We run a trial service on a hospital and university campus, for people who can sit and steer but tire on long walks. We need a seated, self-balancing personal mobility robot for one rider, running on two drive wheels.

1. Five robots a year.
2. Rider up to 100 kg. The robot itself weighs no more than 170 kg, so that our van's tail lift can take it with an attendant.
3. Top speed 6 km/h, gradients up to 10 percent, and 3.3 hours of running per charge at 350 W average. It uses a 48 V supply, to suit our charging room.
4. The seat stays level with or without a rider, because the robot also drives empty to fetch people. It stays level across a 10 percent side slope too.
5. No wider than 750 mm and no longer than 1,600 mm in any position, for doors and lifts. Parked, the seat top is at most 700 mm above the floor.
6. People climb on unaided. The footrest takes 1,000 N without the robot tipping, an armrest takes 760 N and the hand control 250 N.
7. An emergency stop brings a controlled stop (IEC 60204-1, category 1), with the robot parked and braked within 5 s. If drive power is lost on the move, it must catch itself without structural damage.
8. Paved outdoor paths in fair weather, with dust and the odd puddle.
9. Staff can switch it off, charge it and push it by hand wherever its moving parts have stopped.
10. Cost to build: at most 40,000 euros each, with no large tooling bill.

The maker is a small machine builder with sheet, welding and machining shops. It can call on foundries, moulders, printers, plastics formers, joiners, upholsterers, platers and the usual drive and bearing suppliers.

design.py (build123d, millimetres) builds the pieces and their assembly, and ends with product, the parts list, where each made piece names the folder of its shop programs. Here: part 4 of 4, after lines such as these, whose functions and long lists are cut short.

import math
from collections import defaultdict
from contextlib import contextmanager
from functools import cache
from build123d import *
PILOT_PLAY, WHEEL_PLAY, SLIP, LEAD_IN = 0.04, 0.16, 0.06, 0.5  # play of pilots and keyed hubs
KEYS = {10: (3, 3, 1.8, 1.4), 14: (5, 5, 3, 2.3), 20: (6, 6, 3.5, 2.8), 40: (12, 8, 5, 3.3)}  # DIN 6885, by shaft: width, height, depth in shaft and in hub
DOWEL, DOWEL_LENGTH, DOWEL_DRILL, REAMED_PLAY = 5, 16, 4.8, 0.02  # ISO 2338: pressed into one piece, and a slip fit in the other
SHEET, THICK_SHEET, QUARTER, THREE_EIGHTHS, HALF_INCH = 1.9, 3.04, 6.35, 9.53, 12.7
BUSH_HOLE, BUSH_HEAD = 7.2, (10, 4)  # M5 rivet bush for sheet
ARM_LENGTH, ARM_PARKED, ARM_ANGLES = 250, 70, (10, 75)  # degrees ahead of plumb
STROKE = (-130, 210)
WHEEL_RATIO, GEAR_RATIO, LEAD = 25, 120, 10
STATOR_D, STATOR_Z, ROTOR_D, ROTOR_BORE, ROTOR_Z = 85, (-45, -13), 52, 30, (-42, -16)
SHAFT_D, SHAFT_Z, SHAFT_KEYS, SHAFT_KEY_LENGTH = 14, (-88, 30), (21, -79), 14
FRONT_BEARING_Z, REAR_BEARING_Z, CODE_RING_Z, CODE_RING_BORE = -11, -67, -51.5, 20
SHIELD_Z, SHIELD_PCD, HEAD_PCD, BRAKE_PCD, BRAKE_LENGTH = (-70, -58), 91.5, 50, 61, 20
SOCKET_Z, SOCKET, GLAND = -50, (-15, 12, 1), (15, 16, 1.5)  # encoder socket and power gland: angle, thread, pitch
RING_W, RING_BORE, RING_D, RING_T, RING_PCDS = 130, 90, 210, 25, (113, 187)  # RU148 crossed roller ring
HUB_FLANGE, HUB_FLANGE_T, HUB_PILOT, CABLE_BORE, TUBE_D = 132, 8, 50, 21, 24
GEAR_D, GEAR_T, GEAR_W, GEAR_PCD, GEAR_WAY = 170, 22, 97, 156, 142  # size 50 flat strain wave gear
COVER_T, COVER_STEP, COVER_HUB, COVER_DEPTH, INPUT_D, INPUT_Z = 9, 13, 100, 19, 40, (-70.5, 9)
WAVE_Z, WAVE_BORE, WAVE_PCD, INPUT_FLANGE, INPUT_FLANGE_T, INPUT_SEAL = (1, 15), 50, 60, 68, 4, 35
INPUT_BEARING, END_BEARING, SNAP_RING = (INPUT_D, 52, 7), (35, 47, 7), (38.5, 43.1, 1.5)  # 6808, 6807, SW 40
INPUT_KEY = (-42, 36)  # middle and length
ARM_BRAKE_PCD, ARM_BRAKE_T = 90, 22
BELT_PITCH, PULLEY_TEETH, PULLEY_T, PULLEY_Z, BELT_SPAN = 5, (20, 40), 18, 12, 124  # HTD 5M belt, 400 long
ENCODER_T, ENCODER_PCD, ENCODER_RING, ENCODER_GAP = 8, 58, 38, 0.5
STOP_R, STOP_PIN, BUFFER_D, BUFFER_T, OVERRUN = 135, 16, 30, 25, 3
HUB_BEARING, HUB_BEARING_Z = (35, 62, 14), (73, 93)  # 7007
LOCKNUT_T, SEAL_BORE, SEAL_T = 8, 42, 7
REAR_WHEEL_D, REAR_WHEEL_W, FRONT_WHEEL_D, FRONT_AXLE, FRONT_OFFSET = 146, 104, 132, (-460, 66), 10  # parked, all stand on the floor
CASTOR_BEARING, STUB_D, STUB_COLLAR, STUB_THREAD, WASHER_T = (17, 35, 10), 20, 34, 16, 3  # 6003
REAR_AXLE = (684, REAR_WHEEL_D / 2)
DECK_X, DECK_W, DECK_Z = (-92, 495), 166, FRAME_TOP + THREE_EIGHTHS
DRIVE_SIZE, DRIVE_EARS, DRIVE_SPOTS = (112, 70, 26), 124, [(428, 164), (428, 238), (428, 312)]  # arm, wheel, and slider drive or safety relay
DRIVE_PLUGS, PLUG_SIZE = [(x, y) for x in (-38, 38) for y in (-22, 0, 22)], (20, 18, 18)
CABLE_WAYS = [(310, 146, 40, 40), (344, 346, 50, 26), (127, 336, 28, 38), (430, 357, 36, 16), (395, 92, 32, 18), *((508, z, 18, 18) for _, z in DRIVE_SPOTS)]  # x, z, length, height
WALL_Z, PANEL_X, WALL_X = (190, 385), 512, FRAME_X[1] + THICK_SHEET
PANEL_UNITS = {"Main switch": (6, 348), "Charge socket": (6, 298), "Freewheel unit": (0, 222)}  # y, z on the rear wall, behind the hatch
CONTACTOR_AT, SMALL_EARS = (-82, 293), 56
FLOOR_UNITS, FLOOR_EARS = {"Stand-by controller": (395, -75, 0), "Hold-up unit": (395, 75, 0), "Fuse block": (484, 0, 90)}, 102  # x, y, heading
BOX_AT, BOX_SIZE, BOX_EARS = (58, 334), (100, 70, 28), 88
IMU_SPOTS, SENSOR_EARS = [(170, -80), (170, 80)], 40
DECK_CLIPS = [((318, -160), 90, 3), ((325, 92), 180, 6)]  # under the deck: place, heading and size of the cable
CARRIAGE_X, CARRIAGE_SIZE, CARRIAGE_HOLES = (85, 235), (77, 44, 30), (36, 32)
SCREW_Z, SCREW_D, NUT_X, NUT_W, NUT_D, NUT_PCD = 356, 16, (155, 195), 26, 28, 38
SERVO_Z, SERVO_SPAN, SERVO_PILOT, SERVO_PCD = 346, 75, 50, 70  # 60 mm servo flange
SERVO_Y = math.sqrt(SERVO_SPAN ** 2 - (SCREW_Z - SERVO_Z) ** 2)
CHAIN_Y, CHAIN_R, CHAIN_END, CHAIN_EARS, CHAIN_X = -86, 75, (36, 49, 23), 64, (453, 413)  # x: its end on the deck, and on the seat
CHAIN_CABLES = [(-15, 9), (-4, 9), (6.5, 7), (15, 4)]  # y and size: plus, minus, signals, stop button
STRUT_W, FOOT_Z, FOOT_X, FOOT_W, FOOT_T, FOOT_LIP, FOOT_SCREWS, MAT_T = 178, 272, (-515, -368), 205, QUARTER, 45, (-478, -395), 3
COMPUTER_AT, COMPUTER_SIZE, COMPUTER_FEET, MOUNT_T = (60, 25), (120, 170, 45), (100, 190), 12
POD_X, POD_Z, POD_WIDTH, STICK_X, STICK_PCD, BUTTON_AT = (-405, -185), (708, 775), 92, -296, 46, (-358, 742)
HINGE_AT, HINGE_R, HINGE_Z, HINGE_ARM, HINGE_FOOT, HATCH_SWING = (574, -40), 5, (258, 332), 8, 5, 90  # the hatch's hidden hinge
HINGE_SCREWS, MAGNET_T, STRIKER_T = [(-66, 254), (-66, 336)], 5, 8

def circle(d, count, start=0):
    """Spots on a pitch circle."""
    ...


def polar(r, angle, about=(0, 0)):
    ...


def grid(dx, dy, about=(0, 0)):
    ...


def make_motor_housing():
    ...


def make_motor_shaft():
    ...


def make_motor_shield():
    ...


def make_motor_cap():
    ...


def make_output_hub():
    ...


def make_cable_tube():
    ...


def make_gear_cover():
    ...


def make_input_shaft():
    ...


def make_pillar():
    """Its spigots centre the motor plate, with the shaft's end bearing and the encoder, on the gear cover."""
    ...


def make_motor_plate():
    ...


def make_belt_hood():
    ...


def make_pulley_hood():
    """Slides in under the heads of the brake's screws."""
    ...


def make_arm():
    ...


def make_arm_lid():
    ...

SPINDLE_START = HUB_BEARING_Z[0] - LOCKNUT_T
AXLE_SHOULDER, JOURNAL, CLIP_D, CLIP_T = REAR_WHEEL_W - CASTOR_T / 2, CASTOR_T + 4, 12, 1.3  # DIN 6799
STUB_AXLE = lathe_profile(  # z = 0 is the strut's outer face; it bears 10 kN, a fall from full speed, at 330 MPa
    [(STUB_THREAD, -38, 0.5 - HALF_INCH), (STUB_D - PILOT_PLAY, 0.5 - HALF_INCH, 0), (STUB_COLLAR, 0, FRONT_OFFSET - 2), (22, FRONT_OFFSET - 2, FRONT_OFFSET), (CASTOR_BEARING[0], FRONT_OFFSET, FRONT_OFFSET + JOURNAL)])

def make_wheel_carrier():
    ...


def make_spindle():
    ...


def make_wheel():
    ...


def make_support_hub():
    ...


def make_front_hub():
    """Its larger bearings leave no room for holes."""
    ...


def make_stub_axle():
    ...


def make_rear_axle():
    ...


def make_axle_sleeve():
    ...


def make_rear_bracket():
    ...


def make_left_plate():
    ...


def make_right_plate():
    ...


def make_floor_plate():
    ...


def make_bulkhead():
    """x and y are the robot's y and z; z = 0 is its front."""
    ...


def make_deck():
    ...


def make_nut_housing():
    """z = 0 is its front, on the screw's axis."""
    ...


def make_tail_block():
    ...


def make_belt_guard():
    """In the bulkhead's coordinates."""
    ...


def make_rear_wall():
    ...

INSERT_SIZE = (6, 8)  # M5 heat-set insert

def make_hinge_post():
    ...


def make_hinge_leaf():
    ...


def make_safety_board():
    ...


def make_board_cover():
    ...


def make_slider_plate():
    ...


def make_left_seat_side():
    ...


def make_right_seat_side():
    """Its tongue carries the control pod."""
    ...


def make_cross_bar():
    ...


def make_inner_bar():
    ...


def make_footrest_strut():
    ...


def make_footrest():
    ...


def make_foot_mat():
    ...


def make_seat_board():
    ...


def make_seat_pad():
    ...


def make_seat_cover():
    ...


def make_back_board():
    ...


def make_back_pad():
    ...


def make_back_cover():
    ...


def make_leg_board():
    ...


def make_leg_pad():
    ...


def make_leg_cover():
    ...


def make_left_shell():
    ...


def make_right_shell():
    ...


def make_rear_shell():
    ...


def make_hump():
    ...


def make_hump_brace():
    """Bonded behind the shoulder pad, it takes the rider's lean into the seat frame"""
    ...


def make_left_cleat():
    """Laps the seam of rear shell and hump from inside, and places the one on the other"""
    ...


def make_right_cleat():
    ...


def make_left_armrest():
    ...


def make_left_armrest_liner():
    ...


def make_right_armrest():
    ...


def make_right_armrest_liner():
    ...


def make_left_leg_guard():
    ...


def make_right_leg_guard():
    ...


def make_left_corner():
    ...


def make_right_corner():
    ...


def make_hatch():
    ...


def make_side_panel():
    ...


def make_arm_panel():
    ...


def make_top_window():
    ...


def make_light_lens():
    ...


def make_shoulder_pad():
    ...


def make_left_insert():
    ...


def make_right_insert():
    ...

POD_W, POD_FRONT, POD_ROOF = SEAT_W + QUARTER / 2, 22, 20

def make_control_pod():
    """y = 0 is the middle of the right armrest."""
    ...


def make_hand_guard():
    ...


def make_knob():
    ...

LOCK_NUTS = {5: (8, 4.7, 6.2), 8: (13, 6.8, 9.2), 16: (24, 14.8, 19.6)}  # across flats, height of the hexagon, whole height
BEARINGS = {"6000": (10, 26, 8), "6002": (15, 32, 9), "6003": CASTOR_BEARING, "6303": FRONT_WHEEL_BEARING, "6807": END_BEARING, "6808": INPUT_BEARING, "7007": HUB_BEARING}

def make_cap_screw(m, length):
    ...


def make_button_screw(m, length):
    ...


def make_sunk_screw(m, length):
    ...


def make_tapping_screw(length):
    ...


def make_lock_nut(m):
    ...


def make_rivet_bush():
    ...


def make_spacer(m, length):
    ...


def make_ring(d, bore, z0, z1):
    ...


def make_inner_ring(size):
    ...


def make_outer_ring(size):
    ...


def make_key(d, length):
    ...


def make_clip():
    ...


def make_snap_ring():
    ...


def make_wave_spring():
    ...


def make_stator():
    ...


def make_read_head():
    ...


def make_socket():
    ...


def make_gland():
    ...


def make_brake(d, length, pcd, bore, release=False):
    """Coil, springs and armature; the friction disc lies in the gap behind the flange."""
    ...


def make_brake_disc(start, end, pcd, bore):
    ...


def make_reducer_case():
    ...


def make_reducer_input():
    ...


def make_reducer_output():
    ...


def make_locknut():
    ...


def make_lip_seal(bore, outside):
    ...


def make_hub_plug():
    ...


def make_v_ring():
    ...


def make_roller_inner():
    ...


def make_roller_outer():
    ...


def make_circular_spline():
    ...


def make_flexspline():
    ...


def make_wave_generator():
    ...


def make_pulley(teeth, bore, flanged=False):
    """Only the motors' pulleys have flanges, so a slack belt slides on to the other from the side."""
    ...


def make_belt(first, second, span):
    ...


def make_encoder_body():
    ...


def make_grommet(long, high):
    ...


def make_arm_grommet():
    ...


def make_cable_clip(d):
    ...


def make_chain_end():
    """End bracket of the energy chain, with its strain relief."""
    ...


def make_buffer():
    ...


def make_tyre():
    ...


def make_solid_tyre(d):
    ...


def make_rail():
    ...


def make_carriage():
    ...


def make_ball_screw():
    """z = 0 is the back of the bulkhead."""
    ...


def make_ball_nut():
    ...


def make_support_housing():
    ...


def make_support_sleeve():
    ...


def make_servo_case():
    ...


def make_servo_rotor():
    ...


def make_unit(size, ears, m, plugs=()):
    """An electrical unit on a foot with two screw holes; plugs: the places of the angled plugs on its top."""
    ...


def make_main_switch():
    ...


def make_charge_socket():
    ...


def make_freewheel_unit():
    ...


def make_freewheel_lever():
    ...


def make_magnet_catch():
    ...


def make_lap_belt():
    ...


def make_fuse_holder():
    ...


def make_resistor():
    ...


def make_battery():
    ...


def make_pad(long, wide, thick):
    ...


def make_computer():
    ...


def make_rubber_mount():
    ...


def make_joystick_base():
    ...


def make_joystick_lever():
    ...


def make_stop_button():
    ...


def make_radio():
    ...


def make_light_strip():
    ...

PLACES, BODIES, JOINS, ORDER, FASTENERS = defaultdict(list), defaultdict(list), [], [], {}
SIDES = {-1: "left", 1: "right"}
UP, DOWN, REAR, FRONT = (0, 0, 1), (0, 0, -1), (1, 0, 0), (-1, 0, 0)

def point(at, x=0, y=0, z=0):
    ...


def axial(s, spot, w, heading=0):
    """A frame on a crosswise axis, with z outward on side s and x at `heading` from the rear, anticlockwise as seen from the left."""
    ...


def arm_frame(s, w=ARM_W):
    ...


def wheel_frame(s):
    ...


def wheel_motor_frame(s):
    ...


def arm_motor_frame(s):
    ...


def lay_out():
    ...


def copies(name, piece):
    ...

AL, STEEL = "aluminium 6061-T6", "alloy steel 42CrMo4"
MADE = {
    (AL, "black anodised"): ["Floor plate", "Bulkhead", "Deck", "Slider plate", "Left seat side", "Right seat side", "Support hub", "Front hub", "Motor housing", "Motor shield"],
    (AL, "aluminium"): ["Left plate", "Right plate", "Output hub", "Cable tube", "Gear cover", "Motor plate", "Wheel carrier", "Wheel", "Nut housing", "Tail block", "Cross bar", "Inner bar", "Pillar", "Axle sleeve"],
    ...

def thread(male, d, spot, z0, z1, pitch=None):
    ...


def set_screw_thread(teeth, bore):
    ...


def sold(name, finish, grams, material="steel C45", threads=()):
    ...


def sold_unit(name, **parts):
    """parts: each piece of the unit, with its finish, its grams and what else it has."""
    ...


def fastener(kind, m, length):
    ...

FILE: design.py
def bought_pieces():
    pieces = {
        **sold_unit("frameless servo motor kit 85 mm, 48 V 600 W, 0.12 Nm/A, 1.95 Nm, 5.8 Nm peak", Stator=("copper", 780), Rotor=("steel", 260)),
        **sold_unit("magnetic ring encoder 2048 lines with Hall tracks, 5 V", Read_head=("green plastic", 15, "FR4"), Code_ring=("black plastic", 12)),
        **sold_unit("absolute inductive hollow-shaft encoder 17 bit, scanned all round, 5 V", Arm_encoder=("black plastic", 35, "PA6"), Arm_encoder_ring=("steel", 25)),
        **sold_unit("spring-applied brake 4 Nm, 24 V 12 W, with Bowden-cable hand release", Wheel_brake=("steel", 430), Wheel_brake_disc=("dark grey plastic", 70)),
        **sold_unit("spring-applied hollow brake 8 Nm, 24 V 18 W", Arm_brake=("steel", 850), Arm_brake_disc=("dark grey plastic", 170)),
        **sold_unit("flat strain wave reducer size 50, 120:1", Circular_spline=("steel", 1150), Flexspline=("steel", 280),
                    Wave_generator=("steel", 650, "steel C45", [thread(False, 4, p, *WAVE_Z) for p in circle(WAVE_PCD, 4, 45)])),
        **sold_unit("two-stage planetary reducer size 80, 25:1", Reducer_case=("steel", 1500), Reducer_input=("steel", 90), Reducer_output=("steel", 550)),
        **sold_unit("crossed roller ring RU148, 90 x 210 x 25, sealed", Roller_ring_outer=("steel", 3100),
                    Roller_ring_inner=("steel", 1800, "steel C45", [thread(False, 8, p, RING_T, 0) for p in circle(RING_PCDS[0], 12)])),
        **sold_unit("size 20 profile rail 580 mm with two sealed carriages", Rail=("steel", 1280),
                    Carriage=("steel", 300, "steel C45", [thread(False, 5, p, CARRIAGE_SIZE[2], CARRIAGE_SIZE[2] - 6) for p in grid(*CARRIAGE_HOLES)])),
        **sold_unit("ball screw 16 x 10 with flanged nut", Ball_screw=("steel", 690), Ball_nut=("steel", 200)),
        **sold_unit("FK12 support unit with paired angular contact bearings", Support_housing=("blackened steel", 190), Support_sleeve=("steel", 70)),
        **sold_unit("servo motor 60 mm, 48 V 300 W, 0.95 Nm, 2.9 Nm peak, with brake and multi-turn absolute encoder", Slider_rotor=("steel", 400),
                    Slider_servo=("black paint", 1250, AL, [thread(False, 5, p, 0, -10) for p in circle(SERVO_PCD, 4, 45)])),
        **sold_unit("two-axis Hall joystick with centring spring, 5 V", Joystick=("black plastic", 60, "PA6"), Joystick_lever=("steel", 35)),
        **sold_unit("energy chain 38 x 18 inside, R75, 14 links, with strain-relief end brackets", Deck_chain_end=("black plastic", 110, "PA6"), Seat_chain_end=("black plastic", 110, "PA6")),
        **sold_unit("latching quarter-turn lever for two Bowden cables, with 24 V position contact", Freewheel_unit=("black plastic", 60, "PA6"), Freewheel_lever=("#d8b020 plastic", 20, "PA6")),
        "Encoder socket": sold("M12 signal socket, A-coded, with locking plug, 30 V 1.5 A", "nickel", 18, "brass C360", [thread(True, SOCKET[1], (0, 0), 0, -6, SOCKET[2])]),
        "Motor gland": sold("screened cable gland M16 x 1.5 for 9 mm cable", "nickel", 20, "brass C360", [thread(True, GLAND[1], (0, 0), 0, -6, GLAND[2])]),
        "Large pulley": sold("HTD 5M pulley, 40 teeth, no flanges, keyed 40 mm bore", "aluminium", 90, AL, set_screw_thread(PULLEY_TEETH[1], INPUT_D)),
        "Small pulley": sold("HTD 5M pulley, 20 teeth, flanged, keyed 14 mm bore", "aluminium", 30, AL, set_screw_thread(PULLEY_TEETH[0], SHAFT_D)),
        "Screw pulley": sold("HTD 5M pulley, 20 teeth, no flanges, keyed 10 mm bore", "aluminium", 33, AL, set_screw_thread(PULLEY_TEETH[0], 10)),
        "Arm belt": sold("toothed belt HTD 400-5M-15", "black rubber", 24, "rubber"),
        "Slider belt": sold("toothed belt HTD 250-5M-15", "black rubber", 15, "rubber"),
        "V-ring": sold("V-ring seal V-130L", "black rubber", 22, "rubber NBR"),
        "Hub seal": sold("lip seal 42 x 62 x 7", "black rubber", 16, "rubber NBR"),
        "Input seal": sold("lip seal 24 x 35 x 7", "black rubber", 6, "rubber NBR"),
        "Wave spring": {**sold("bearing preload wave spring for a 35 mm bore, 4.6 mm free, 89 N at 2 mm", "steel", 1.2, "spring steel"), "flexible": True},
        "Snap ring": sold("snap ring SW 40", "blackened steel", 3, "spring steel"),
        "Hub plug": sold("ribbed sealing plug for a 30 mm bore", "black rubber", 8, "rubber NBR"),
        "Locknut": sold("self-locking bearing nut M35 x 1.5, 52 x 8", "steel", 55, "steel C45", [thread(False, HUB_BEARING[0], (0, 0), 0, LOCKNUT_T, 1.5)]),
        "Buffer": sold("urethane buffer 30 x 25, bonded to a 20 mm steel sleeve", "#c8a040 plastic", 55, "TPU"),
        "Dowel": {"bought": f"ISO2338 {DOWEL}x{DOWEL_LENGTH}"},
        "Stop pin": {"bought": f"ISO2338 {STOP_PIN}x40"},
        "Axle clip": {"bought": f"DIN6799 {CLIP_D}"},
        "Axle washer": {"bought": f"ISO7089 M{STUB_THREAD}"},
        **{f"Lock nut M{m}": {"bought": f"ISO7040 M{m}"} for m in LOCK_NUTS},
        "Leaf insert": {"bought": f"INSERT M5x{INSERT_SIZE[1]}"},
        "Magnet catch": sold("pot magnet 16 mm with M5 stud, 18 N", "zinc steel", 8, "steel C45", [thread(True, 5, (0, 0), 0, -8)]),
        "Striker": sold("steel striker 16 x 8 for a pot magnet, tapped M5", "zinc steel", 11, "mild steel S235", [thread(False, 5, (0, 0), STRIKER_T, 0)]),
        "Lap belt": sold("two-point lap belt, 48 mm webbing, with buckle and steel end fittings", "#1a2036 fabric", 320, "fabric"),
        "Rivet bush": sold("rivet bush M5 for 3 mm sheet", "zinc steel", 2, "steel C45", [thread(False, 5, (0, 0), -THICK_SHEET, BUSH_HEAD[1])]),
        "Arm grommet": sold("grommet for a 25 mm hole", "black rubber", 2, "rubber"),
        **{f"Cable clip {d}": sold(f"P-clip cable clamp {d} mm", "black plastic", 1, "PA6") for *_, d in DECK_CLIPS},
        "Tyre": sold("pneumatic tyre 356 x 75, 10 inch bead, with tube and angled valve", "black rubber", 1700, "rubber"),
        "Front tyre": sold("press-on urethane tyre 132 x 38", "#a8957c plastic", 230, "TPU"),
        "Rear tyre": sold("press-on urethane tyre 146 x 38", "#a8957c plastic", 350, "TPU"),
        "Battery": sold("lithium iron phosphate pack 16S10P of 26650 power cells, 51 V 25 Ah, 100 A, 250 A for 10 s, in a steel case, with management board, protection and thermistors", "dark grey paint", 16000),
        "Main fuse": sold("slow fuse 80 V 100 A in its holder", "black plastic", 70, "PA6"),
        "Converter fuse": sold("fuse 80 V 7.5 A in a panel holder", "black plastic", 15, "PA6"),
        "Charge fuse": sold("fuse 80 V 30 A in a panel holder", "black plastic", 15, "PA6"),
        "Fuse block": sold("covered fuse block 80 V 200 A with minus bar and five slow 30 A fuses", "black plastic", 200, "PA6"),
        "Main switch": sold("two-pole battery main switch 60 V 100 A, 300 A for 10 s", "#c0281e plastic", 130, "PA6"),
        "Charge socket": sold("charge socket 80 V 30 A, keyed and touch-proof, with pilot contact", "black plastic", 50, "PA6"),
        "Contactor": sold("contactor 80 V 100 A, 300 A for 10 s, with precharge and mirror contact, 24 V coil", "black plastic", 250, "PA6"),
        "Servo drive": sold("servo drive 48 V (70 V at most) 20 A, 60 A peak, CAN bus, two-channel safe torque off, brake chopper, keyed 60 A plugs", "dark grey paint", 380, AL),
        "Safety relay": sold("configurable safety relay 24 V 6 A, two channels with test pulses, feedback input, instant and delayed contacts", "#d8b020 plastic", 250, "PA6"),
        "Stand-by controller": sold("real-time controller 24 V 4 W, CAN bus", "aluminium", 200, AL),
        "Converter": sold("DC converter 48 V (36 to 75 V) to 24 V 8 A", "aluminium", 260, AL),
        "Hold-up unit": sold("supercapacitor hold-up unit 24 V 8 A, 1 kJ, with input-fail contact", "aluminium", 300, AL),
        "Braking resistor": sold("braking resistor 1.5 ohm 200 W, 4 kJ in 2 s, with thermal switch", "aluminium", 130, AL),
        "Computer": sold("real-time computer 24 V 25 W, CAN bus, 5 V sensor supply", "aluminium", 1100, AL),
        "Rubber mount": sold("rubber mount 15 x 12, M4 male and female", "black rubber", 8, "rubber", [thread(True, 4, (0, 0), 0, -10), thread(False, 4, (0, 0), MOUNT_T, MOUNT_T - 7)]),
        "Inertial unit": sold("inertial measurement unit, six axes, CAN bus, 24 V", "#c0641e paint", 40, AL),
        "Limit switch": sold("inductive limit switch 24 V, senses aluminium at 2.5 mm", "#d8b020 plastic", 30, "PA6"),
        "Rider mat": sold("seat occupancy mat 200 x 200, 5 V", "black plastic", 30, "foam"),
        "Stop button": sold("emergency stop button 16 mm, two channels, 24 V 5 A", "#c0281e plastic", 25, "PA6", [thread(True, 16, (0, 0), 0, -30, 1)]),
        "Button nut": sold("knurled ring nut M16 x 1", "black plastic", 1, "PA6", [thread(False, 16, (0, 0), 0, 4, 1)]),
        "Radio": sold("radio receiver 2.4 GHz 5 V with whip antenna", "#d0d0d0 plastic", 70, "ABS"),
        "Light strip": sold("blue LED strip 24 V 1.5 W", "#3050ff plastic", 8, "PC"),
    }
    for size, (bore, outside, width) in BEARINGS.items():
        name = f"BEARING {size}" if size < "6300" else f"{'angular contact' if size > '7' else 'sealed ball'} bearing {size}, {bore} x {outside} x {width}"
        grams = 0.0022 * (outside ** 2 - bore ** 2) * width
        for ring, share in (("outer", 1.4), ("inner", 0.6)):  # of half the bearing's mass
            pieces[f"Bearing {size} {ring}"] = {"bought": name} if size < "6300" else sold(name, "steel", round(share * grams), "bearing steel 100Cr6")
    for *_, long, high in CABLE_WAYS:
        pieces[f"Grommet {long}x{high}"] = sold(f"edge grommet strip for a {long} x {high} opening", "black rubber", round((long + high) / 16), "rubber")
    for d, length in ((SHAFT_D, SHAFT_KEY_LENGTH), (INPUT_D, INPUT_KEY[1])):
        wide, high, *_ = KEYS[d]
        pieces[f"Key {length}"] = sold(f"parallel key DIN 6885 A {wide} x {high} x {length}", "steel", round(0.0075 * wide * high * length, 1))
    return {**pieces, **{name: fastener(*words) for name, words in FASTENERS.items()}}


def made_pieces():
    pieces = {name: {"folder": name.lower().replace(" ", "_"), "material": material, "finish": finish} for (material, finish), names in MADE.items() for name in names}
    pieces["Spindle"]["threads"] = [thread(True, HUB_BEARING[0], (0, 0), SPINDLE_START, HUB_BEARING_Z[0], 1.5)]
    pieces["Stub axle"]["threads"] = [thread(True, STUB_THREAD, (0, 0), STUB_AXLE[-1][1], -HALF_INCH - WASHER_T)]
    return pieces


# ======== Axes ========

def on(body, name):
    return next(copy for copy in BODIES[body] if copy.rsplit("-", 1)[0] == name)


def motor_of(rotor):
    return [on(rotor, "Rotor").replace("Rotor", "Stator"), on(rotor, "Rotor")]


def hinge(name, host, at, axis=(0, -1, 0), **words):
    return {"name": name, "type": "hinge", "on": host, "moves": name, "at": point(at), "axis": axis, **words}


def mechanism():
    joints = [
        {"name": "slider", "type": "slide", "on": "base", "moves": "seat", "at": (NUT_X[0], 0, SCREW_Z), "axis": REAR, "range": STROKE},
        hinge("ball screw", "base", Pos(0, 0, SCREW_Z), REAR),
        hinge("slider rotor", "base", Pos(0, SERVO_Y, SERVO_Z), REAR),
        {"name": "joystick", "type": "ball", "on": "seat", "moves": "joystick", "at": (STICK_X, POD_W, POD_Z[1]), "axis": UP, "range": (-12, 12),
         "holds_by": ["Joystick-1", "Joystick lever-1"]},  # its own spring centres it, and it doesn't turn about its axis
        hinge("hatch", "base", Pos(*HINGE_AT, HINGE_Z[0]), DOWN, range=(0, HATCH_SWING), holds_by=["Magnet catch-2", "Striker-2"]),
        hinge("freewheel lever", "base", Pos(WALL_X, *PANEL_UNITS["Freewheel unit"]), FRONT, range=(0, 90), holds_by=["Freewheel unit-1", "Freewheel lever-1"]),
    ]
    couples = [
        {"follows": "ball screw", "drive": "slider", "ratio": -360 / LEAD, "between": ["Ball screw-1", "Ball nut-1"], "unit": True},
        {"follows": "slider rotor", "drive": "ball screw", "between": [on("slider rotor", "Small pulley"), "Screw pulley-1"], "belt": "Slider belt-1"},
    ]
    drives = [{"joint": "slider", "by": ["Slider servo-1", "Slider rotor-1"], "rated": 500, "peak": 1200, "speed": 250, "brake": True}]
    for k, (s, side) in enumerate(SIDES.items(), 1):
        arm, spin, rotor, wheel, wheel_rotor = (f"{side} {name}" for name in ("arm", "gear input", "arm rotor", "wheel", "wheel rotor"))
        joints += [
            hinge(arm, "base", arm_frame(s, RING_W), range=(ARM_PARKED - ARM_ANGLES[1], ARM_PARKED - ARM_ANGLES[0])),
            hinge(spin, "base", arm_frame(s, GEAR_W)),
            hinge(rotor, "base", arm_motor_frame(s)),
            hinge(wheel, arm, wheel_frame(s) * Pos(0, 0, HUB_BEARING_Z[1])),
            hinge(wheel_rotor, arm, wheel_frame(s)),
            hinge(f"{side} front wheel", "seat", axial(s, FRONT_AXLE, STRUT_W + HALF_INCH + FRONT_OFFSET)),
            hinge(f"{side} rear wheel", "base", axial(s, REAR_AXLE, REAR_WHEEL_W)),
        ]
        couples += [
            {"follows": spin, "drive": arm, "ratio": -GEAR_RATIO, "between": [on(spin, "Wave generator"), on(arm, "Flexspline")], "unit": True},
            {"follows": rotor, "drive": spin, "between": [on(rotor, "Small pulley"), on(spin, "Large pulley")], "belt": f"Arm belt-{k}"},
            {"follows": wheel_rotor, "drive": wheel, "ratio": WHEEL_RATIO, "between": [on(wheel_rotor, "Reducer input"), on(wheel, "Reducer output")], "unit": True},
        ]
        drives += [
            {"joint": arm, "by": motor_of(rotor), "rated": 310, "peak": 600, "speed": 60, "brake": True},
            {"joint": wheel, "by": motor_of(wheel_rotor), "rated": 45, "peak": 130, "speed": 720, "brake": True},
        ]
    stops = [{"joint": "slider", "at": end, "between": ["Nut housing-1", f"Buffer-{k}"]} for k, end in enumerate(STROKE, 5)]
    stops += [{"joint": "hatch", "at": 0, "between": ["Striker-2", "Magnet catch-2"]}, {"joint": "hatch", "at": HATCH_SWING, "between": ["Hinge leaf-1", "Hinge post-1"]}]
    stops += [{"joint": "freewheel lever", "at": end, "between": ["Freewheel lever-1", "Freewheel unit-1"]} for end in (0, 90)]
    return {"joints": joints, "couples": couples, "drives": drives, "stops": stops}



def cable(d, colour, *legs):
    """Each leg is a body and the corners of the cable on it; between two legs the cable is free."""
    through = []
    for body, *corners in legs:
        corners = [Vector(c) for c in corners]
        ways = [(b - a).normalized() for a, b in zip(corners, corners[1:])]
        stations = [(corners[0], ways[0])]
        for corner, before, after in zip(corners[1:], ways, ways[1:]):
            reach = 3.2 * d * math.tan(math.radians(before.get_angle(after)) / 2)
            stations += [(corner - before * reach, before), (corner + after * reach, after)] if reach > 0.5 else [(corner, after)]
        through += [[body, [round(v, 1) for v in at], [round(v, 3) for v in way]] for at, way in stations + [(corners[-1], ways[-1])]]
    return {"d": d, "finish": f"{colour} rubber", "through": through}


def chain_run(y):
    """Through the chain's end on the seat, and through that on the deck: the rear and the front of each."""
    z = DECK_Z + CHAIN_END[2] / 2
    return [[(x + s * CHAIN_END[0] / 2, CHAIN_Y + y, z + rise) for s in (1, -1)] for x, rise in ((CHAIN_X[1], 2 * CHAIN_R), (CHAIN_X[0], 0))]


def chained(k, colour, on_seat, on_base):
    y, d = CHAIN_CABLES[k]
    upper, lower = chain_run(y)
    return cable(d, colour, ("seat", *on_seat, upper[1]), ("base", lower[1], *on_base))


def chain_bands():
    runs = [chain_run(s * (CHAIN_END[1] / 2 - 2)) for s in SIDES]
    return [cable(4, "black", ("seat", Vector(upper[1]) + REAR, upper[1]), ("base", lower[1], Vector(lower[1]) + REAR)) for upper, lower in runs]


def motor_leads(body, at, braked):
    """Inside a motor, from its gland and its socket."""
    spot = lambda r, angle, z: point(at, *polar(r, angle), z)
    inside, power = STATOR_D / 2 + 0.5, GLAND[0]
    phases = [cable(2, "orange", (body, spot(inside, power + turn, SOCKET_Z - 1), spot(35, power + 1.2 * turn, SOCKET_Z - 1.5), spot(35, power + 1.2 * turn, STATOR_Z[0])))
              for turn in (-3, 0, 3)]
    leads = [*phases, cable(2, "green", (body, spot(inside, SOCKET[0], SOCKET_Z - 2), spot(32, SOCKET[0], SOCKET_Z - 4)))]
    return leads + braked * [cable(2, "grey", (body, spot(inside, 0.8 * power, SOCKET_Z + 1), spot(37, 0, SOCKET_Z), spot(37, 0, SHIELD_Z[0] - 6), spot(35, 0, SHIELD_Z[0] - 14)))]


def wiring():
    return [
        *(lead for s, side in SIDES.items() for lead in motor_leads("base", arm_motor_frame(s), False) + motor_leads(f"{side} arm", wheel_motor_frame(s), True)),
        *chain_bands(),
        # Battery plus to main fuse
        cable(9, "red", ("seat", (4, -110, 451), (40, -110, 448))),
        # Main fuse through the chain to main switch
        chained(0, "red", [(84, -114, 449), (463, -124, 500), (463, -101, 551)], [(504, -101, 401), (505, -9, 351)]),
        # Battery minus through the chain to main switch
        chained(1, "black", [(4, -150, 469), (464, -149, 556), (465, -90, 551)], [(502, -90, 401), (504, -53, 394), (516, -9, 351)]),
        # Main switch to contactor
        cable(9, "red", ("base", (490, 12, 340), (467, 2, 331), (493, -60, 307))),
        # Contactor to fuse block
        cable(9, "red", ("base", (502, -66, 271), (501, -30, 154))),
        # Main switch to fuse block, minus
        cable(9, "black", ("base", (495, 9, 333), (493, 12, 154))),
        # Fuse block to left arm drive
        cable(9, "black", ("base", (503, -45, 145), (509, -161, 173), (476, -164, 166))),
        # Fuse block to left wheel drive
        cable(9, "black", ("base", (486, -38, 154), (487, -39, 166), (509, -112, 237), (501, -164, 240), (476, -165, 240))),
        # Fuse block to right arm drive
        cable(9, "black", ("base", (503, 45, 145), (509, 161, 173), (476, 164, 166))),
        # Fuse block to right wheel drive
        cable(9, "black", ("base", (486, 38, 154), (505, 69, 230), (507, 162, 242), (476, 164, 240))),
        # Fuse block to slider drive
        cable(9, "black", ("base", (482, 20, 154), (512, 105, 310), (501, 163, 315), (476, 164, 314))),
        # Braking resistor to slider drive
        cable(7, "black", ("base", (410, 23, 132), (427, 109, 355), (458, 161, 363), (462, 165, 343))),
        # Charge socket to charge fuse
        cable(5, "red", ("base", (506, 11, 300), (488, 20, 300), (509, 49, 295), (511, 50, 282))),
        # Charge fuse to main switch
        cable(5, "red", ("base", (508, 50, 275), (493, 49, 277), (493, 34, 344), (493, 21, 345))),
        # Charge socket to main switch, minus
        cable(5, "black", ("base", (526, 6, 313), (526, 6, 333))),
        # Main switch to converter fuse
        cable(6, "red", ("base", (522, 21, 348), (522, 48, 346), (522, 50, 329))),
        # Converter fuse to converter
        cable(6, "red", ("base", (508, 50, 322), (499, 50, 322), (419, 92, 376), (318, 92, 375.6), (190, 92, 376), (137, 110, 348), (112, 142, 340), (96, 143, 340))),
        # Converter to hold-up unit
        cable(5, "red", ("base", (96, 144, 326), (110, 143, 326), (171, 75, 332), (293, 67, 311), (362, 86, 187))),
        # Hold-up unit to safety board
        cable(5, "red", ("base", (362, 58, 187), (360, 56, 202), (263, -36, 194), (194, -56, 224), (137, -95, 319), (116, -144, 325), (99, -148, 323))),
        # Computer through the chain to safety board
        chained(2, "black", [(132, -20, 461), (469, -56, 515), (477, -79, 551)], [(501, -79, 401), (493, -69, 356), (158, -80, 343), (110, -146, 343), (99, -148, 344)]),
        # Stop button through the chain to safety relay
        chained(3, "yellow", [(-350, 255, 742), (-249, 256, 721), (-232, 244, 719), (-103, 240, 620), (71, 212, 573), (446, -50, 560), (449, -71, 551)],
                [(487, -71, 401), (487, -78, 381), (440, -104, 357), (440, -141, 357), (461, -164, 355), (462, -165, 343)]),
        # Safety board to safety relay
        cable(5, "grey", ("base", (90, -149, 330), (107, -146, 330), (138, -111, 330), (220, -109, 352), (320, -110, 349), (373, -164, 336), (380, -165, 336))),
        # Safety relay to contactor coil and mirror contact
        cable(4, "grey", ("base", (476, -164, 292), (507, -157, 304), (508, -104, 310))),
        # Charge pilot to safety relay
        cable(3, "grey", ("base", (526, -9, 300), (525, -69, 319), (492, -163, 313), (476, -164, 313))),
        # Freewheel contact to safety relay
        cable(3, "grey", ("base", (509, -2, 237), (509, -2, 244), (357, -120, 347), (372, -165, 315), (380, -165, 314))),
        # Signal bus: safety board to stand-by controller
        cable(6, "grey", ("base", (79, -149, 338), (103, -151, 336), (165, -81, 337), (279, -69, 324), (362, -75, 168))),
        # Signal bus: stand-by controller to left wheel drive
        cable(6, "grey", ("base", (392, -78, 168), (358, -107, 339), (350, -138, 341), (365, -164, 264), (380, -165, 262))),
        # Signal bus: left wheel drive to left arm drive
        cable(6, "grey", ("base", (466, -167, 207), (466, -167, 195))),
        # Signal bus: left arm drive to right arm drive
        cable(6, "grey", ("base", (466, -167, 133), (464, -167, 121), (395, -146, 92), (395, -98, 92), (322, -60, 92), (322, 60, 92), (395, 98, 92), (395, 146, 92), (464, 167, 121), (466, 167, 133))),
        # Signal bus: right arm drive to right wheel drive
        cable(6, "grey", ("base", (466, 167, 195), (466, 167, 207))),
        # Signal bus: right wheel drive to slider drive
        cable(6, "grey", ("base", (466, 167, 269), (466, 167, 281))),
        # Safety board to left arm brake
        cable(3, "grey", ("base", (79, -149, 322), (110, -152, 330), (164, -76, 320), (195, -71, 297))),
        # Safety board to right arm brake
        cable(3, "grey", ("base", (79, -149, 310), (130, -145, 320), (142, -29, 332), (234, 62, 330), (235, 63, 315.5))),
        # Left inertial unit to safety board
        cable(3, "grey", ("base", (155, -91, 399), (134, -91, 396), (125, -111, 352), (118, -137, 348), (89, -149, 359))),
        # Right inertial unit to right wheel drive
        cable(3, "grey", ("base", (185, 72, 399), (308, 94, 363), (337, 135, 335), (372, 167, 262), (380, 167, 262))),
        # Front limit switch to slider drive
        cable(3, "grey", ("base", (43, 43, 404), (44, 51, 404), (182, 80, 411), (323, 112, 354), (373, 162, 339), (380, 162, 339))),
        # Rear limit switch to slider drive
        cable(3, "grey", ("base", (387, 43, 399), (387, 48, 399), (363, 114, 353), (371, 169, 333), (380, 170, 333))),
        # Slider motor power
        cable(7, "orange", ("base", (96, 85, 310), (290, 74, 334), (343, 132, 343), (366, 164, 294), (380, 165, 292))),
        # Slider motor encoder
        cable(5, "green", ("base", (96, 65, 312), (248, 70, 337), (341, 117, 349), (370, 164, 315), (380, 165, 314))),
        # Left arm motor power
        cable(9, "orange", ("base", (128.5, 26, 198), (137, 26, 166), (228, -54, 195), (305, -114, 156), (348, -163, 140), (380, -165, 140))),
        # Left arm motor encoder
        cable(5, "green", ("base", (94.5, 26, 202), (90, 26, 185), (200, -78, 159), (298, -114, 139), (335, -161, 156), (380, -165, 162))),
        # Right arm motor power
        cable(9, "orange", ("base", (300.5, -26, 122), (323, -26, 116), (329, 5, 104), (317, 151, 147), (380, 165, 142))),
        # Right arm motor encoder
        cable(5, "green", ("base", (296.5, -26, 156), (315, -26, 161), (325, 150, 153), (380, 165, 162))),
        # Left arm encoder
        cable(4, "green", ("base", (259, -20, 241), (290, -21, 212), (314, -105, 159), (323, -138, 157), (374, -165, 184), (380, -165, 184))),
        # Left wheel motor power
        cable(9, "orange", ("left arm", (39, -113, 122.5), (52, -113, 104), (87, -139, 112), (91, -142, 173), (99, -188, 181), (233, -188, 260), (235, -159, 268), (235, -150, 268)),
              ("base", (235, -45, 268), (235, -3, 268), (270, -13, 190), (300, -129, 142), (360, -165, 213), (380, -165, 214))),
        # Left wheel motor encoder
        cable(5, "green", ("left arm", (5.5, -113, 114.5), (7, -113, 97), (38, -123, 100), (101, -160, 173), (108, -188, 178), (221, -182, 246), (238, -166, 259), (238, -150, 259)),
              ("base", (238, -45, 259), (238, -40, 259), (229, -2, 255), (267, 1, 212), (312, -109, 162), (305, -141, 160), (371, -165, 235), (380, -165, 236))),
        # Left Bowden cable
        cable(5, "black", ("left arm", (-18, -82, 227), (-22, -82, 238), (-14, -95, 249), (70, -161, 241), (89, -186, 240), (210, -183, 258), (231, -170, 259), (231, -150, 259)),
              ("base", (231, -45, 259), (231, -37, 259), (227, -4, 262), (506, -7, 222))),
        # Right arm encoder
        cable(4, "green", ("base", (259, 19, 241), (305, 20, 195), (321, 131, 146), (373, 165, 184), (380, 165, 184))),
        # Right wheel motor power
        cable(9, "orange", ("right arm", (6, 113, 110.5), (9, 113, 76), (53, 131, 87), (92, 143, 173), (98, 188, 181), (235, 188, 259), (235, 150, 259)),
              ("base", (235, 45, 259), (235, -8, 259), (308, 3, 221), (311, 138, 146), (366, 165, 212), (380, 165, 214))),
        # Right wheel motor encoder
        cable(5, "green", ("right arm", (36.5, 113, 126), (47, 113, 111), (62, 126, 123), (87, 148, 179), (101, 190, 191), (238, 190, 268), (238, 150, 268)),
              ("base", (238, 45, 268), (238, 11, 268), (306, 18, 186), (302, 133, 155), (372, 165, 235), (380, 165, 236))),
        # Right Bowden cable
        cable(5, "black", ("right arm", (-18, 82, 227), (-22, 82, 238), (-14, 95, 249), (70, 161, 242), (90, 187, 240), (231, 181, 268), (231, 150, 268)),
              ("base", (231, 45, 268), (231, 11, 268), (489, 3, 222), (506, 7, 222))),
        # Radio to safety board
        cable(3, "white", ("seat", (296, -314, 715), (282, -314, 660), (268, -322, 580), (262, -327, 500), (268, -328, 450), (279, -328, 416)),
              ("base", (318, -225, 404), (318, -200, 404), (318, -189, 377), (318, -133, 377), (200, -144, 378), (105, -151, 353), (66, -149, 358))),
        # Computer to light strip
        cable(3, "grey", ("seat", (132, 10, 461), (137, 10, 461), (537, 73, 784))),
        # Computer to rider mat
        cable(3, "grey", ("seat", (132, 40, 461), (144, 39, 463), (139, 33, 477), (0, 0, 568), (0, 0, 575))),
        # Computer to joystick
        cable(4, "grey", ("seat", (132, 70, 461), (147, 76, 465), (63, 180, 519), (-53, 240, 595), (-231, 243, 723), (-252, 259, 726), (-278, 268, 726), (-295, 261, 744), (-296, 251, 745))),
    ]


def both(joint, value, other=None):
    return {f"left {joint}": value, f"right {joint}": value if other is None else other}


if __name__ == "__main__":
    lay_out()
    assembly = Compound(children=[
        *copies("Left plate", make_left_plate()),  # Left plate
        *copies("Safety board", make_safety_board()),  # Safety board
        *copies("Board cover", make_board_cover()),  # Board cover
        *copies("Output hub", make_output_hub()),  # Output hub
        *copies("Cable tube", make_cable_tube()),  # Cable tube
        *copies("Arm", make_arm()),  # Arm
        *copies("Motor housing", make_motor_housing()),  # Motor housing
        *copies("Motor shaft", make_motor_shaft()),  # Motor shaft
        *copies("Motor shield", make_motor_shield()),  # Motor shield
        *copies("Motor cap", make_motor_cap()),  # Motor cap
        *copies("Input shaft", make_input_shaft()),  # Input shaft
        *copies("Gear cover", make_gear_cover()),  # Gear cover
        *copies("Pillar", make_pillar()),  # Pillar
        *copies("Motor plate", make_motor_plate()),  # Motor plate
        *copies("Belt hood", make_belt_hood()),  # Belt hood
        *copies("Pulley hood", make_pulley_hood()),  # Pulley hood
        *copies("Wheel carrier", make_wheel_carrier()),  # Wheel carrier
        *copies("Spindle", make_spindle()),  # Spindle
        *copies("Arm lid", make_arm_lid()),  # Arm lid
        *copies("Floor plate", make_floor_plate()),  # Floor plate
        *copies("Rear bracket", make_rear_bracket()),  # Rear bracket
        *copies("Bulkhead", make_bulkhead()),  # Bulkhead
        *copies("Nut housing", make_nut_housing()),  # Nut housing
        *copies("Tail block", make_tail_block()),  # Tail block
        *copies("Belt guard", make_belt_guard()),  # Belt guard
        *copies("Right plate", make_right_plate()),  # Right plate
        *copies("Rear wall", make_rear_wall()),  # Rear wall
        *copies("Hinge post", make_hinge_post()),  # Hinge post
        *copies("Hinge leaf", make_hinge_leaf()),  # Hinge leaf
        *copies("Deck", make_deck()),  # Deck
        *copies("Slider plate", make_slider_plate()),  # Slider plate
        *copies("Footrest strut", make_footrest_strut()),  # Footrest strut
        *copies("Footrest", make_footrest()),  # Footrest
        *copies("Foot mat", make_foot_mat()),  # Foot mat
        *copies("Left seat side", make_left_seat_side()),  # Left seat side
        *copies("Cross bar", make_cross_bar()),  # Cross bar
        *copies("Inner bar", make_inner_bar()),  # Inner bar
        *copies("Right seat side", make_right_seat_side()),  # Right seat side
        *copies("Left armrest", make_left_armrest()),  # Left armrest
        *copies("Left armrest liner", make_left_armrest_liner()),  # Left armrest liner
        *copies("Left leg guard", make_left_leg_guard()),  # Left leg guard
        *copies("Stub axle", make_stub_axle()),  # Stub axle
        *copies("Front hub", make_front_hub()),  # Front hub
        *copies("Support hub", make_support_hub()),  # Support hub
        *copies("Right armrest", make_right_armrest()),  # Right armrest
        *copies("Right armrest liner", make_right_armrest_liner()),  # Right armrest liner
        *copies("Right leg guard", make_right_leg_guard()),  # Right leg guard
        *copies("Control pod", make_control_pod()),  # Control pod
        *copies("Knob", make_knob()),  # Knob
        *copies("Hand guard", make_hand_guard()),  # Hand guard
        *copies("Leg board", make_leg_board()),  # Leg board
        *copies("Leg pad", make_leg_pad()),  # Leg pad
        *copies("Leg cover", make_leg_cover()),  # Leg cover
        *copies("Seat board", make_seat_board()),  # Seat board
        *copies("Seat pad", make_seat_pad()),  # Seat pad
        *copies("Seat cover", make_seat_cover()),  # Seat cover
        *copies("Back board", make_back_board()),  # Back board
        *copies("Back pad", make_back_pad()),  # Back pad
        *copies("Back cover", make_back_cover()),  # Back cover
        *copies("Left corner", make_left_corner()),  # Left corner
        *copies("Right corner", make_right_corner()),  # Right corner
        *copies("Hatch", make_hatch()),  # Hatch
        *copies("Side panel", make_side_panel()),  # Side panel
        *copies("Arm panel", make_arm_panel()),  # Arm panel
        *copies("Axle sleeve", make_axle_sleeve()),  # Axle sleeve
        *copies("Rear axle", make_rear_axle()),  # Rear axle
        *copies("Wheel", make_wheel()),  # Wheel
        *copies("Rear shell", make_rear_shell()),  # Rear shell
        *copies("Light lens", make_light_lens()),  # Light lens
        *copies("Left cleat", make_left_cleat()),  # Left cleat
        *copies("Right cleat", make_right_cleat()),  # Right cleat
        *copies("Hump", make_hump()),  # Hump
        *copies("Hump brace", make_hump_brace()),  # Hump brace
        *copies("Top window", make_top_window()),  # Top window
        *copies("Shoulder pad", make_shoulder_pad()),  # Shoulder pad
        *copies("Left shell", make_left_shell()),  # Left shell
        *copies("Left insert", make_left_insert()),  # Left insert
        *copies("Right shell", make_right_shell()),  # Right shell
        *copies("Right insert", make_right_insert()),  # Right insert
        *copies("Grommet 40x40", make_grommet(40, 40)),  # Grommet 40x40
        *copies("Grommet 50x26", make_grommet(50, 26)),  # Grommet 50x26
        *copies("Grommet 28x38", make_grommet(28, 38)),  # Grommet 28x38
        *copies("Grommet 36x16", make_grommet(36, 16)),  # Grommet 36x16
        *copies("Grommet 18x18", make_grommet(18, 18)),  # Grommet 18x18
        *copies("Grommet 32x18", make_grommet(32, 18)),  # Grommet 32x18
        *copies("Servo drive", make_unit(DRIVE_SIZE, DRIVE_EARS, 4, DRIVE_PLUGS)),  # Servo drive
        *copies("Safety relay", make_unit(DRIVE_SIZE, DRIVE_EARS, 4, DRIVE_PLUGS)),  # Safety relay
        *copies("Contactor", make_unit((44, 44, 48), SMALL_EARS, 4)),  # Contactor
        *copies("Stand-by controller", make_unit((90, 60, 26), FLOOR_EARS, 4, [(-30, 0), (0, 0), (30, 0)])),  # Stand-by controller
        *copies("Hold-up unit", make_unit((90, 60, 45), FLOOR_EARS, 4, [(-30, -14), (-30, 14)])),  # Hold-up unit
        *copies("Fuse block", make_unit((90, 50, 30), FLOOR_EARS, 4)),  # Fuse block
        *copies("Buffer", make_buffer()),  # Buffer
        *copies("Roller ring outer", make_roller_outer()),  # Roller ring outer
        *copies("Roller ring inner", make_roller_inner()),  # Roller ring inner
        *copies("V-ring", make_v_ring()),  # V-ring
        *copies("Stop pin", make_ring(STOP_PIN, 0, 0, 40)),  # Stop pin
        *copies("Dowel", make_ring(DOWEL, 0, 0, DOWEL_LENGTH)),  # Dowel
        *copies("Arm grommet", make_arm_grommet()),  # Arm grommet
        *copies("Wave spring", make_wave_spring()),  # Wave spring
        *copies("Bearing 6003 outer", make_outer_ring("6003")),  # Bearing 6003 outer
        *copies("Bearing 6003 inner", make_inner_ring("6003")),  # Bearing 6003 inner
        *copies("Stator", make_stator()),  # Stator
        *copies("Rotor", make_ring(ROTOR_D, ROTOR_BORE + 0.05, *ROTOR_Z)),  # Rotor
        *copies("Code ring", make_ring(34, CODE_RING_BORE + 0.05, 0, 4)),  # Code ring
        *copies("Bearing 6002 outer", make_outer_ring("6002")),  # Bearing 6002 outer
        *copies("Bearing 6002 inner", make_inner_ring("6002")),  # Bearing 6002 inner
        *copies("Read head", make_read_head()),  # Read head
        *copies("Key 14", make_key(SHAFT_D, SHAFT_KEY_LENGTH)),  # Key 14
        *copies("Wheel brake", make_brake(70, BRAKE_LENGTH, BRAKE_PCD, SHAFT_D, True)),  # Wheel brake
        *copies("Wheel brake disc", make_brake_disc(0, BRAKE_LENGTH - 2, BRAKE_PCD, SHAFT_D)),  # Wheel brake disc
        *copies("Encoder socket", make_socket()),  # Encoder socket
        *copies("Motor gland", make_gland()),  # Motor gland
        *copies("Circular spline", make_circular_spline()),  # Circular spline
        *copies("Flexspline", make_flexspline()),  # Flexspline
        *copies("Wave generator", make_wave_generator()),  # Wave generator
        *copies("Bearing 6808 outer", make_outer_ring("6808")),  # Bearing 6808 outer
        *copies("Bearing 6808 inner", make_inner_ring("6808")),  # Bearing 6808 inner
        *copies("Key 36", make_key(INPUT_D, INPUT_KEY[1])),  # Key 36
        *copies("Snap ring", make_snap_ring()),  # Snap ring

        *copies("Input seal", make_lip_seal(TUBE_D - PILOT_PLAY, INPUT_SEAL)),  # Input seal
        *copies("Bearing 6807 outer", make_outer_ring("6807")),  # Bearing 6807 outer
        *copies("Bearing 6807 inner", make_inner_ring("6807")),  # Bearing 6807 inner
        *copies("Arm brake", make_brake(COVER_HUB + 4, ARM_BRAKE_T, ARM_BRAKE_PCD, INPUT_D)),  # Arm brake
        *copies("Arm brake disc", make_brake_disc(SNAP_RING[2], ARM_BRAKE_T + 2, ARM_BRAKE_PCD, INPUT_D)),  # Arm brake disc
        *copies("Large pulley", make_pulley(PULLEY_TEETH[1], INPUT_D)),  # Large pulley
        *copies("Small pulley", make_pulley(PULLEY_TEETH[0], SHAFT_D, True)),  # Small pulley
        *copies("Arm belt", make_belt(*PULLEY_TEETH[::-1], BELT_SPAN)),  # Arm belt
        *copies("Arm encoder", make_encoder_body()),  # Arm encoder
        *copies("Arm encoder ring", make_ring(ENCODER_RING, TUBE_D + REAMED_PLAY, 0, ENCODER_T)),  # Arm encoder ring
        *copies("Reducer case", make_reducer_case()),  # Reducer case
        *copies("Reducer input", make_reducer_input()),  # Reducer input
        *copies("Reducer output", make_reducer_output()),  # Reducer output
        *copies("Bearing 7007 outer", make_outer_ring("7007")),  # Bearing 7007 outer
        *copies("Bearing 7007 inner", make_inner_ring("7007")),  # Bearing 7007 inner
        *copies("Hub seal", make_lip_seal(SEAL_BORE, HUB_BEARING[1])),  # Hub seal
        *copies("Locknut", make_locknut()),  # Locknut
        *copies("Hub plug", make_hub_plug()),  # Hub plug
        *copies("Support housing", make_support_housing()),  # Support housing
        *copies("Support sleeve", make_support_sleeve()),  # Support sleeve
        *copies("Slider servo", make_servo_case()),  # Slider servo
        *copies("Slider rotor", make_servo_rotor()),  # Slider rotor
        *copies("Ball screw", make_ball_screw()),  # Ball screw
        *copies("Ball nut", make_ball_nut()),  # Ball nut
        *copies("Bearing 6000 outer", make_outer_ring("6000")),  # Bearing 6000 outer
        *copies("Bearing 6000 inner", make_inner_ring("6000")),  # Bearing 6000 inner
        *copies("Screw pulley", make_pulley(PULLEY_TEETH[0], 10)),  # Screw pulley
        *copies("Slider belt", make_belt(PULLEY_TEETH[0], PULLEY_TEETH[0], SERVO_SPAN)),  # Slider belt
        *copies("Converter", make_unit((76, 62, 26), BOX_EARS, 3)),  # Converter
        *copies("Rivet bush", make_rivet_bush()),  # Rivet bush
        *copies("Braking resistor", make_resistor()),  # Braking resistor
        *copies("Main switch", make_main_switch()),  # Main switch
        *copies("Charge socket", make_charge_socket()),  # Charge socket
        *copies("Freewheel unit", make_freewheel_unit()),  # Freewheel unit
        *copies("Freewheel lever", make_freewheel_lever()),  # Freewheel lever
        *copies("Charge fuse", make_fuse_holder()),  # Charge fuse
        *copies("Converter fuse", make_fuse_holder()),  # Converter fuse
        *copies("Rail", make_rail()),  # Rail
        *copies("Carriage", make_carriage()),  # Carriage
        *copies("Inertial unit", make_unit((30, 30, 18), SENSOR_EARS, 3)),  # Inertial unit
        *copies("Limit switch", make_unit((30, 16, 26), SENSOR_EARS, 3)),  # Limit switch
        *copies("Deck chain end", make_chain_end()),  # Deck chain end
        *copies("Cable clip 3", make_cable_clip(3)),  # Cable clip 3
        *copies("Cable clip 6", make_cable_clip(6)),  # Cable clip 6
        *copies("Seat chain end", make_chain_end()),  # Seat chain end
        *copies("Main fuse", make_unit((44, 26, 24), SMALL_EARS, 4)),  # Main fuse
        *copies("Rubber mount", make_rubber_mount()),  # Rubber mount
        *copies("Computer", make_computer()),  # Computer
        *copies("Axle washer", make_ring(30, STUB_THREAD + 1, 0, WASHER_T)),  # Axle washer
        *copies("Front tyre", make_solid_tyre(FRONT_WHEEL_D)),  # Front tyre
        *copies("Bearing 6303 outer", make_outer_ring("6303")),  # Bearing 6303 outer
        *copies("Bearing 6303 inner", make_inner_ring("6303")),  # Bearing 6303 inner
        *copies("Lap belt", make_lap_belt()),  # Lap belt
        *copies("Magnet catch", make_magnet_catch()),  # Magnet catch
        *copies("Striker", make_ring(16, 5, 0, STRIKER_T)),  # Striker
        *copies("Leaf insert", make_ring(INSERT_SIZE[0], 5, -INSERT_SIZE[1], 0)),  # Leaf insert
        *copies("Stop button", make_stop_button()),  # Stop button
        *copies("Button nut", make_ring(22, 16, 0, 4)),  # Button nut
        *copies("Joystick", make_joystick_base()),  # Joystick
        *copies("Joystick lever", make_joystick_lever()),  # Joystick lever
        *copies("Battery", make_battery()),  # Battery
        *copies("Rider mat", make_pad(200, 200, 1)),  # Rider mat
        *copies("Rear tyre", make_solid_tyre(REAR_WHEEL_D)),  # Rear tyre
        *copies("Axle clip", make_clip()),  # Axle clip
        *copies("Tyre", make_tyre()),  # Tyre
        *copies("Light strip", make_light_strip()),  # Light strip
        *copies("Radio", make_radio()),  # Radio
        *copies("Button screw M4x8", make_button_screw(4, 8)),  # Button screw M4x8
        *copies("Button screw M6x25", make_button_screw(6, 25)),  # Button screw M6x25
        *copies("Button screw M8x20", make_button_screw(8, 20)),  # Button screw M8x20
        *copies("Panel screw M5x16", make_button_screw(5, 16)),  # Panel screw M5x16
        *copies("Panel screw M5x10", make_button_screw(5, 10)),  # Panel screw M5x10
        *copies("Screw M3x5", make_cap_screw(3, 5)),  # Screw M3x5
        *copies("Screw M3x6", make_cap_screw(3, 6)),  # Screw M3x6
        *copies("Screw M3x10", make_cap_screw(3, 10)),  # Screw M3x10
        *copies("Screw M3x12", make_cap_screw(3, 12)),  # Screw M3x12
        *copies("Screw M3x14", make_cap_screw(3, 14)),  # Screw M3x14
        *copies("Screw M3x16", make_cap_screw(3, 16)),  # Screw M3x16
        *copies("Screw M4x6", make_cap_screw(4, 6)),  # Screw M4x6
        *copies("Screw M4x8", make_cap_screw(4, 8)),  # Screw M4x8
        *copies("Screw M4x12", make_cap_screw(4, 12)),  # Screw M4x12
        *copies("Screw M4x16", make_cap_screw(4, 16)),  # Screw M4x16
        *copies("Screw M4x20", make_cap_screw(4, 20)),  # Screw M4x20
        *copies("Screw M4x30", make_cap_screw(4, 30)),  # Screw M4x30
        *copies("Screw M5x12", make_cap_screw(5, 12)),  # Screw M5x12
        *copies("Screw M5x16", make_cap_screw(5, 16)),  # Screw M5x16
        *copies("Screw M5x18", make_cap_screw(5, 18)),  # Screw M5x18
        *copies("Screw M5x20", make_cap_screw(5, 20)),  # Screw M5x20
        *copies("Screw M5x70", make_cap_screw(5, 70)),  # Screw M5x70
        *copies("Screw M6x16", make_cap_screw(6, 16)),  # Screw M6x16
        *copies("Screw M6x20", make_cap_screw(6, 20)),  # Screw M6x20
        *copies("Screw M6x25", make_cap_screw(6, 25)),  # Screw M6x25
        *copies("Screw M6x30", make_cap_screw(6, 30)),  # Screw M6x30
        *copies("Screw M6x40", make_cap_screw(6, 40)),  # Screw M6x40
        *copies("Screw M8x16", make_cap_screw(8, 16)),  # Screw M8x16
        *copies("Screw M8x20", make_cap_screw(8, 20)),  # Screw M8x20
        *copies("Screw M8x25", make_cap_screw(8, 25)),  # Screw M8x25
        *copies("Screw M8x30", make_cap_screw(8, 30)),  # Screw M8x30
        *copies("Screw M8x40", make_cap_screw(8, 40)),  # Screw M8x40
        *copies("Screw M10x16", make_cap_screw(10, 16)),  # Screw M10x16
        *copies("Lock nut M5", make_lock_nut(5)),  # Lock nut M5
        *copies("Lock nut M8", make_lock_nut(8)),  # Lock nut M8
        *copies("Lock nut M16", make_lock_nut(16)),  # Lock nut M16
        *copies("Set screw M4x6", make_ring(4, 0, -6, 0)),  # Set screw M4x6
        *copies("Set screw M5x12", make_ring(5, 0, -12, 0)),  # Set screw M5x12
        *copies("Spacer M3x5", make_spacer(3, 5)),  # Spacer M3x5
        *copies("Spacer M5x11", make_spacer(5, 11)),  # Spacer M5x11
        *copies("Spacer M5x28", make_spacer(5, 28)),  # Spacer M5x28
        *copies("Spacer M5x32", make_spacer(5, 32)),  # Spacer M5x32
        *copies("Spacer M5x33", make_spacer(5, 33)),  # Spacer M5x33
        *copies("Spacer M5x37", make_spacer(5, 37)),  # Spacer M5x37
        *copies("Spacer M5x56", make_spacer(5, 56)),  # Spacer M5x56
        *copies("Spacer M5x66", make_spacer(5, 66)),  # Spacer M5x66
        *copies("Spacer M5x67", make_spacer(5, 67)),  # Spacer M5x67
        *copies("Spacer M5x68", make_spacer(5, 68)),  # Spacer M5x68
        *copies("Spacer M5x70", make_spacer(5, 70)),  # Spacer M5x70
        *copies("Spacer M5x73", make_spacer(5, 73)),  # Spacer M5x73
        *copies("Spacer M5x82", make_spacer(5, 82)),  # Spacer M5x82
        *copies("Sunk screw M5x16", make_sunk_screw(5, 16)),  # Sunk screw M5x16
        *copies("Sunk screw M5x20", make_sunk_screw(5, 20)),  # Sunk screw M5x20
        *copies("Tapping screw 2.9x9.5", make_tapping_screw(9.5)),  # Tapping screw 2.9x9.5
        *copies("Tapping screw 2.9x19", make_tapping_screw(19)),  # Tapping screw 2.9x19
    ])

    product = {
        "name": "IRT personal mobility robot",
        "yearly": 5,
        "pieces": {**made_pieces(), **bought_pieces()},
        "bodies": dict(BODIES),
        "joins": JOINS,
        **mechanism(),
        # Under way it balances on the two drive wheels alone; the rear and front wheels roll only when it is parked
        "rolls": {"along": FRONT, "wheels": [[f"{side} {wheel}", on(f"{side} {wheel}", tyre)] for side in SIDES.values() for wheel, tyre in (("wheel", "Tyre"), ("rear wheel", "Rear tyre"), ("front wheel", "Front tyre"))]},
        "balances": True,
        "tools": [{"on": "Seat board-1", "at": (-60, 0, 640), "payload_kg": 100}],
        "carries": [{"on": ["Seat board-1"], "newtons": 1000}, {"on": ["Footrest-1"], "newtons": 250}],
        "order": ORDER,
        # Rails:
        #   48 V (51 V nominal, 48 V nearly empty), 100 A, 250 A for 10 s: battery, slow 100 A fuse, energy chain (two 16 mm2 cores), two-pole main switch,
        #     contactor with precharge, fuse block; from there each drive has its own 30 A fuse and 2 x 4 mm2 lead. All five peaks at once are 179 A.
        #   Charging, 25 A: socket, 30 A fuse, the load side of the main switch. The socket's pilot contact keeps the safety relay off while a plug is in.
        #   24 V, 8 A: main switch, 7.5 A fuse, converter, hold-up unit (7 s at 130 W), safety board. There it parts into four branches with fast fuses:
        #     computer, light and left inertial unit (2 A); contactor coil, arm brakes and slider brake (3 A); stand-by controller, the drives' logic and
        #     right inertial unit (2 A); safety relay, watchdog and wheel brakes (2 A). The converter's minus runs in its cable past the fuse holder
        #   5 V: each drive feeds its encoders (0.3 A); the computer feeds joystick and rider mat, the safety board the radio (0.5 A).
        # Motors (16 A; for seconds 48 A on a wheel and 32 A on an arm; slider 6 A and 19 A): each has a 20 A drive with 60 A peak. Wheel and arm motors have
        #   a fixed 3 x 2.5 mm2 lead, from a gland to the drive's keyed 60 A plug. At 720 deg/s and peak torque a wheel motor needs 38 + 6 V.
        #   Arm drives lie lowest on each side plate, wheel drives above them, the slider drive at the top right and the safety relay at the top left.
        # Braking energy goes into the battery, which takes 100 A and is charged to 95% only: that leaves room for 90 m of descent. Should it refuse,
        #   the slider drive's chopper puts up to 2.4 kW (60 V, 40 A) into the resistor, and the robot makes a controlled stop.
        # Encoders: motor encoders to their drive's first input, arm encoders to the arm drives' second input, each by its own cable. The slider's is absolute.
        # Brakes (24 V, 0.33 to 0.75 A): arm brakes straight from the safety board; wheel brakes from its brake rail, and the slider's from its contactor output.
        #   These two run in the signal bus, through each drive's brake output and a pair in the motor's power cable.
        #   The freewheel lever opens both wheel brakes by Bowden cables, without power; its contact keeps the safety relay off.
        # Sensors: the inertial units on the CAN bus, each limit switch on its own input of the slider drive,
        #   joystick, rider mat and light on the computer, which reaches the bus and the radio through the energy chain and the safety board.
        # Stopping is controlled (IEC 60204-1, category 1): still balancing, the robot slows (1.5 s), squats with the seat going back until it stands on
        #   its rear wheels (1.2 s), and only then loses torque. The stop button, a rider who leaves, a low battery, a lost radio or converter all start it.
        #   If the computer's heartbeat fails, the stand-by controller on the base keeps the balance and makes that stop.
        #   The button's two contacts have a screened cable of their own to the safety relay, whose test pulses find a short or a break. The relay asks for the stop
        #   at once; after 3 s, whatever the controllers do, one channel opens the contactor, whose mirror contact it watches, and both open the drives' torque-off
        #   inputs; arm and slider brakes close with it. The wheel brakes close 1 s later still, so that they never throw a body that is falling on to its support wheels.
        # Balance: level, with the arms 30 degrees down from parked, the slider brings the mass over the axle at -115 empty and at +50 with 100 kg.
        #   Parked with a rider of 100 kg, the load passes from the rear wheels to the front ones at -58. The empty robot lifts its rear wheels at -130, with the arms right down and the front wheels off the floor.
        "cables": wiring(),
        "show": [
            {"move": {"slider": STROKE[1]}, "seconds": 1.4},
            {"move": {"slider": -115, **both("arm", 30)}, "seconds": 2.1},
            {"move": {"joystick.tilt": 10, "roll": 600}, "seconds": 1.5},
            {"move": {"joystick.tilt": 0, **both("arm", 42, 18)}, "seconds": 0.8},
            {"move": {"slider": -15, **both("arm", 42)}, "seconds": 0.8},
            {"move": {"slider": 0, **both("arm", 0)}, "seconds": 1.4},
        ],
        "spec": {"grams": 150000, "volts": 48, "watts": 350, "run_hours": 3.3,
                 "loads": [{"on": "Footrest-1", "newtons": 1000, "way": DOWN}, {"on": "Control pod-1", "newtons": 250, "way": DOWN},
                           {"on": "Left armrest-1", "newtons": 760, "way": DOWN}]},
    }
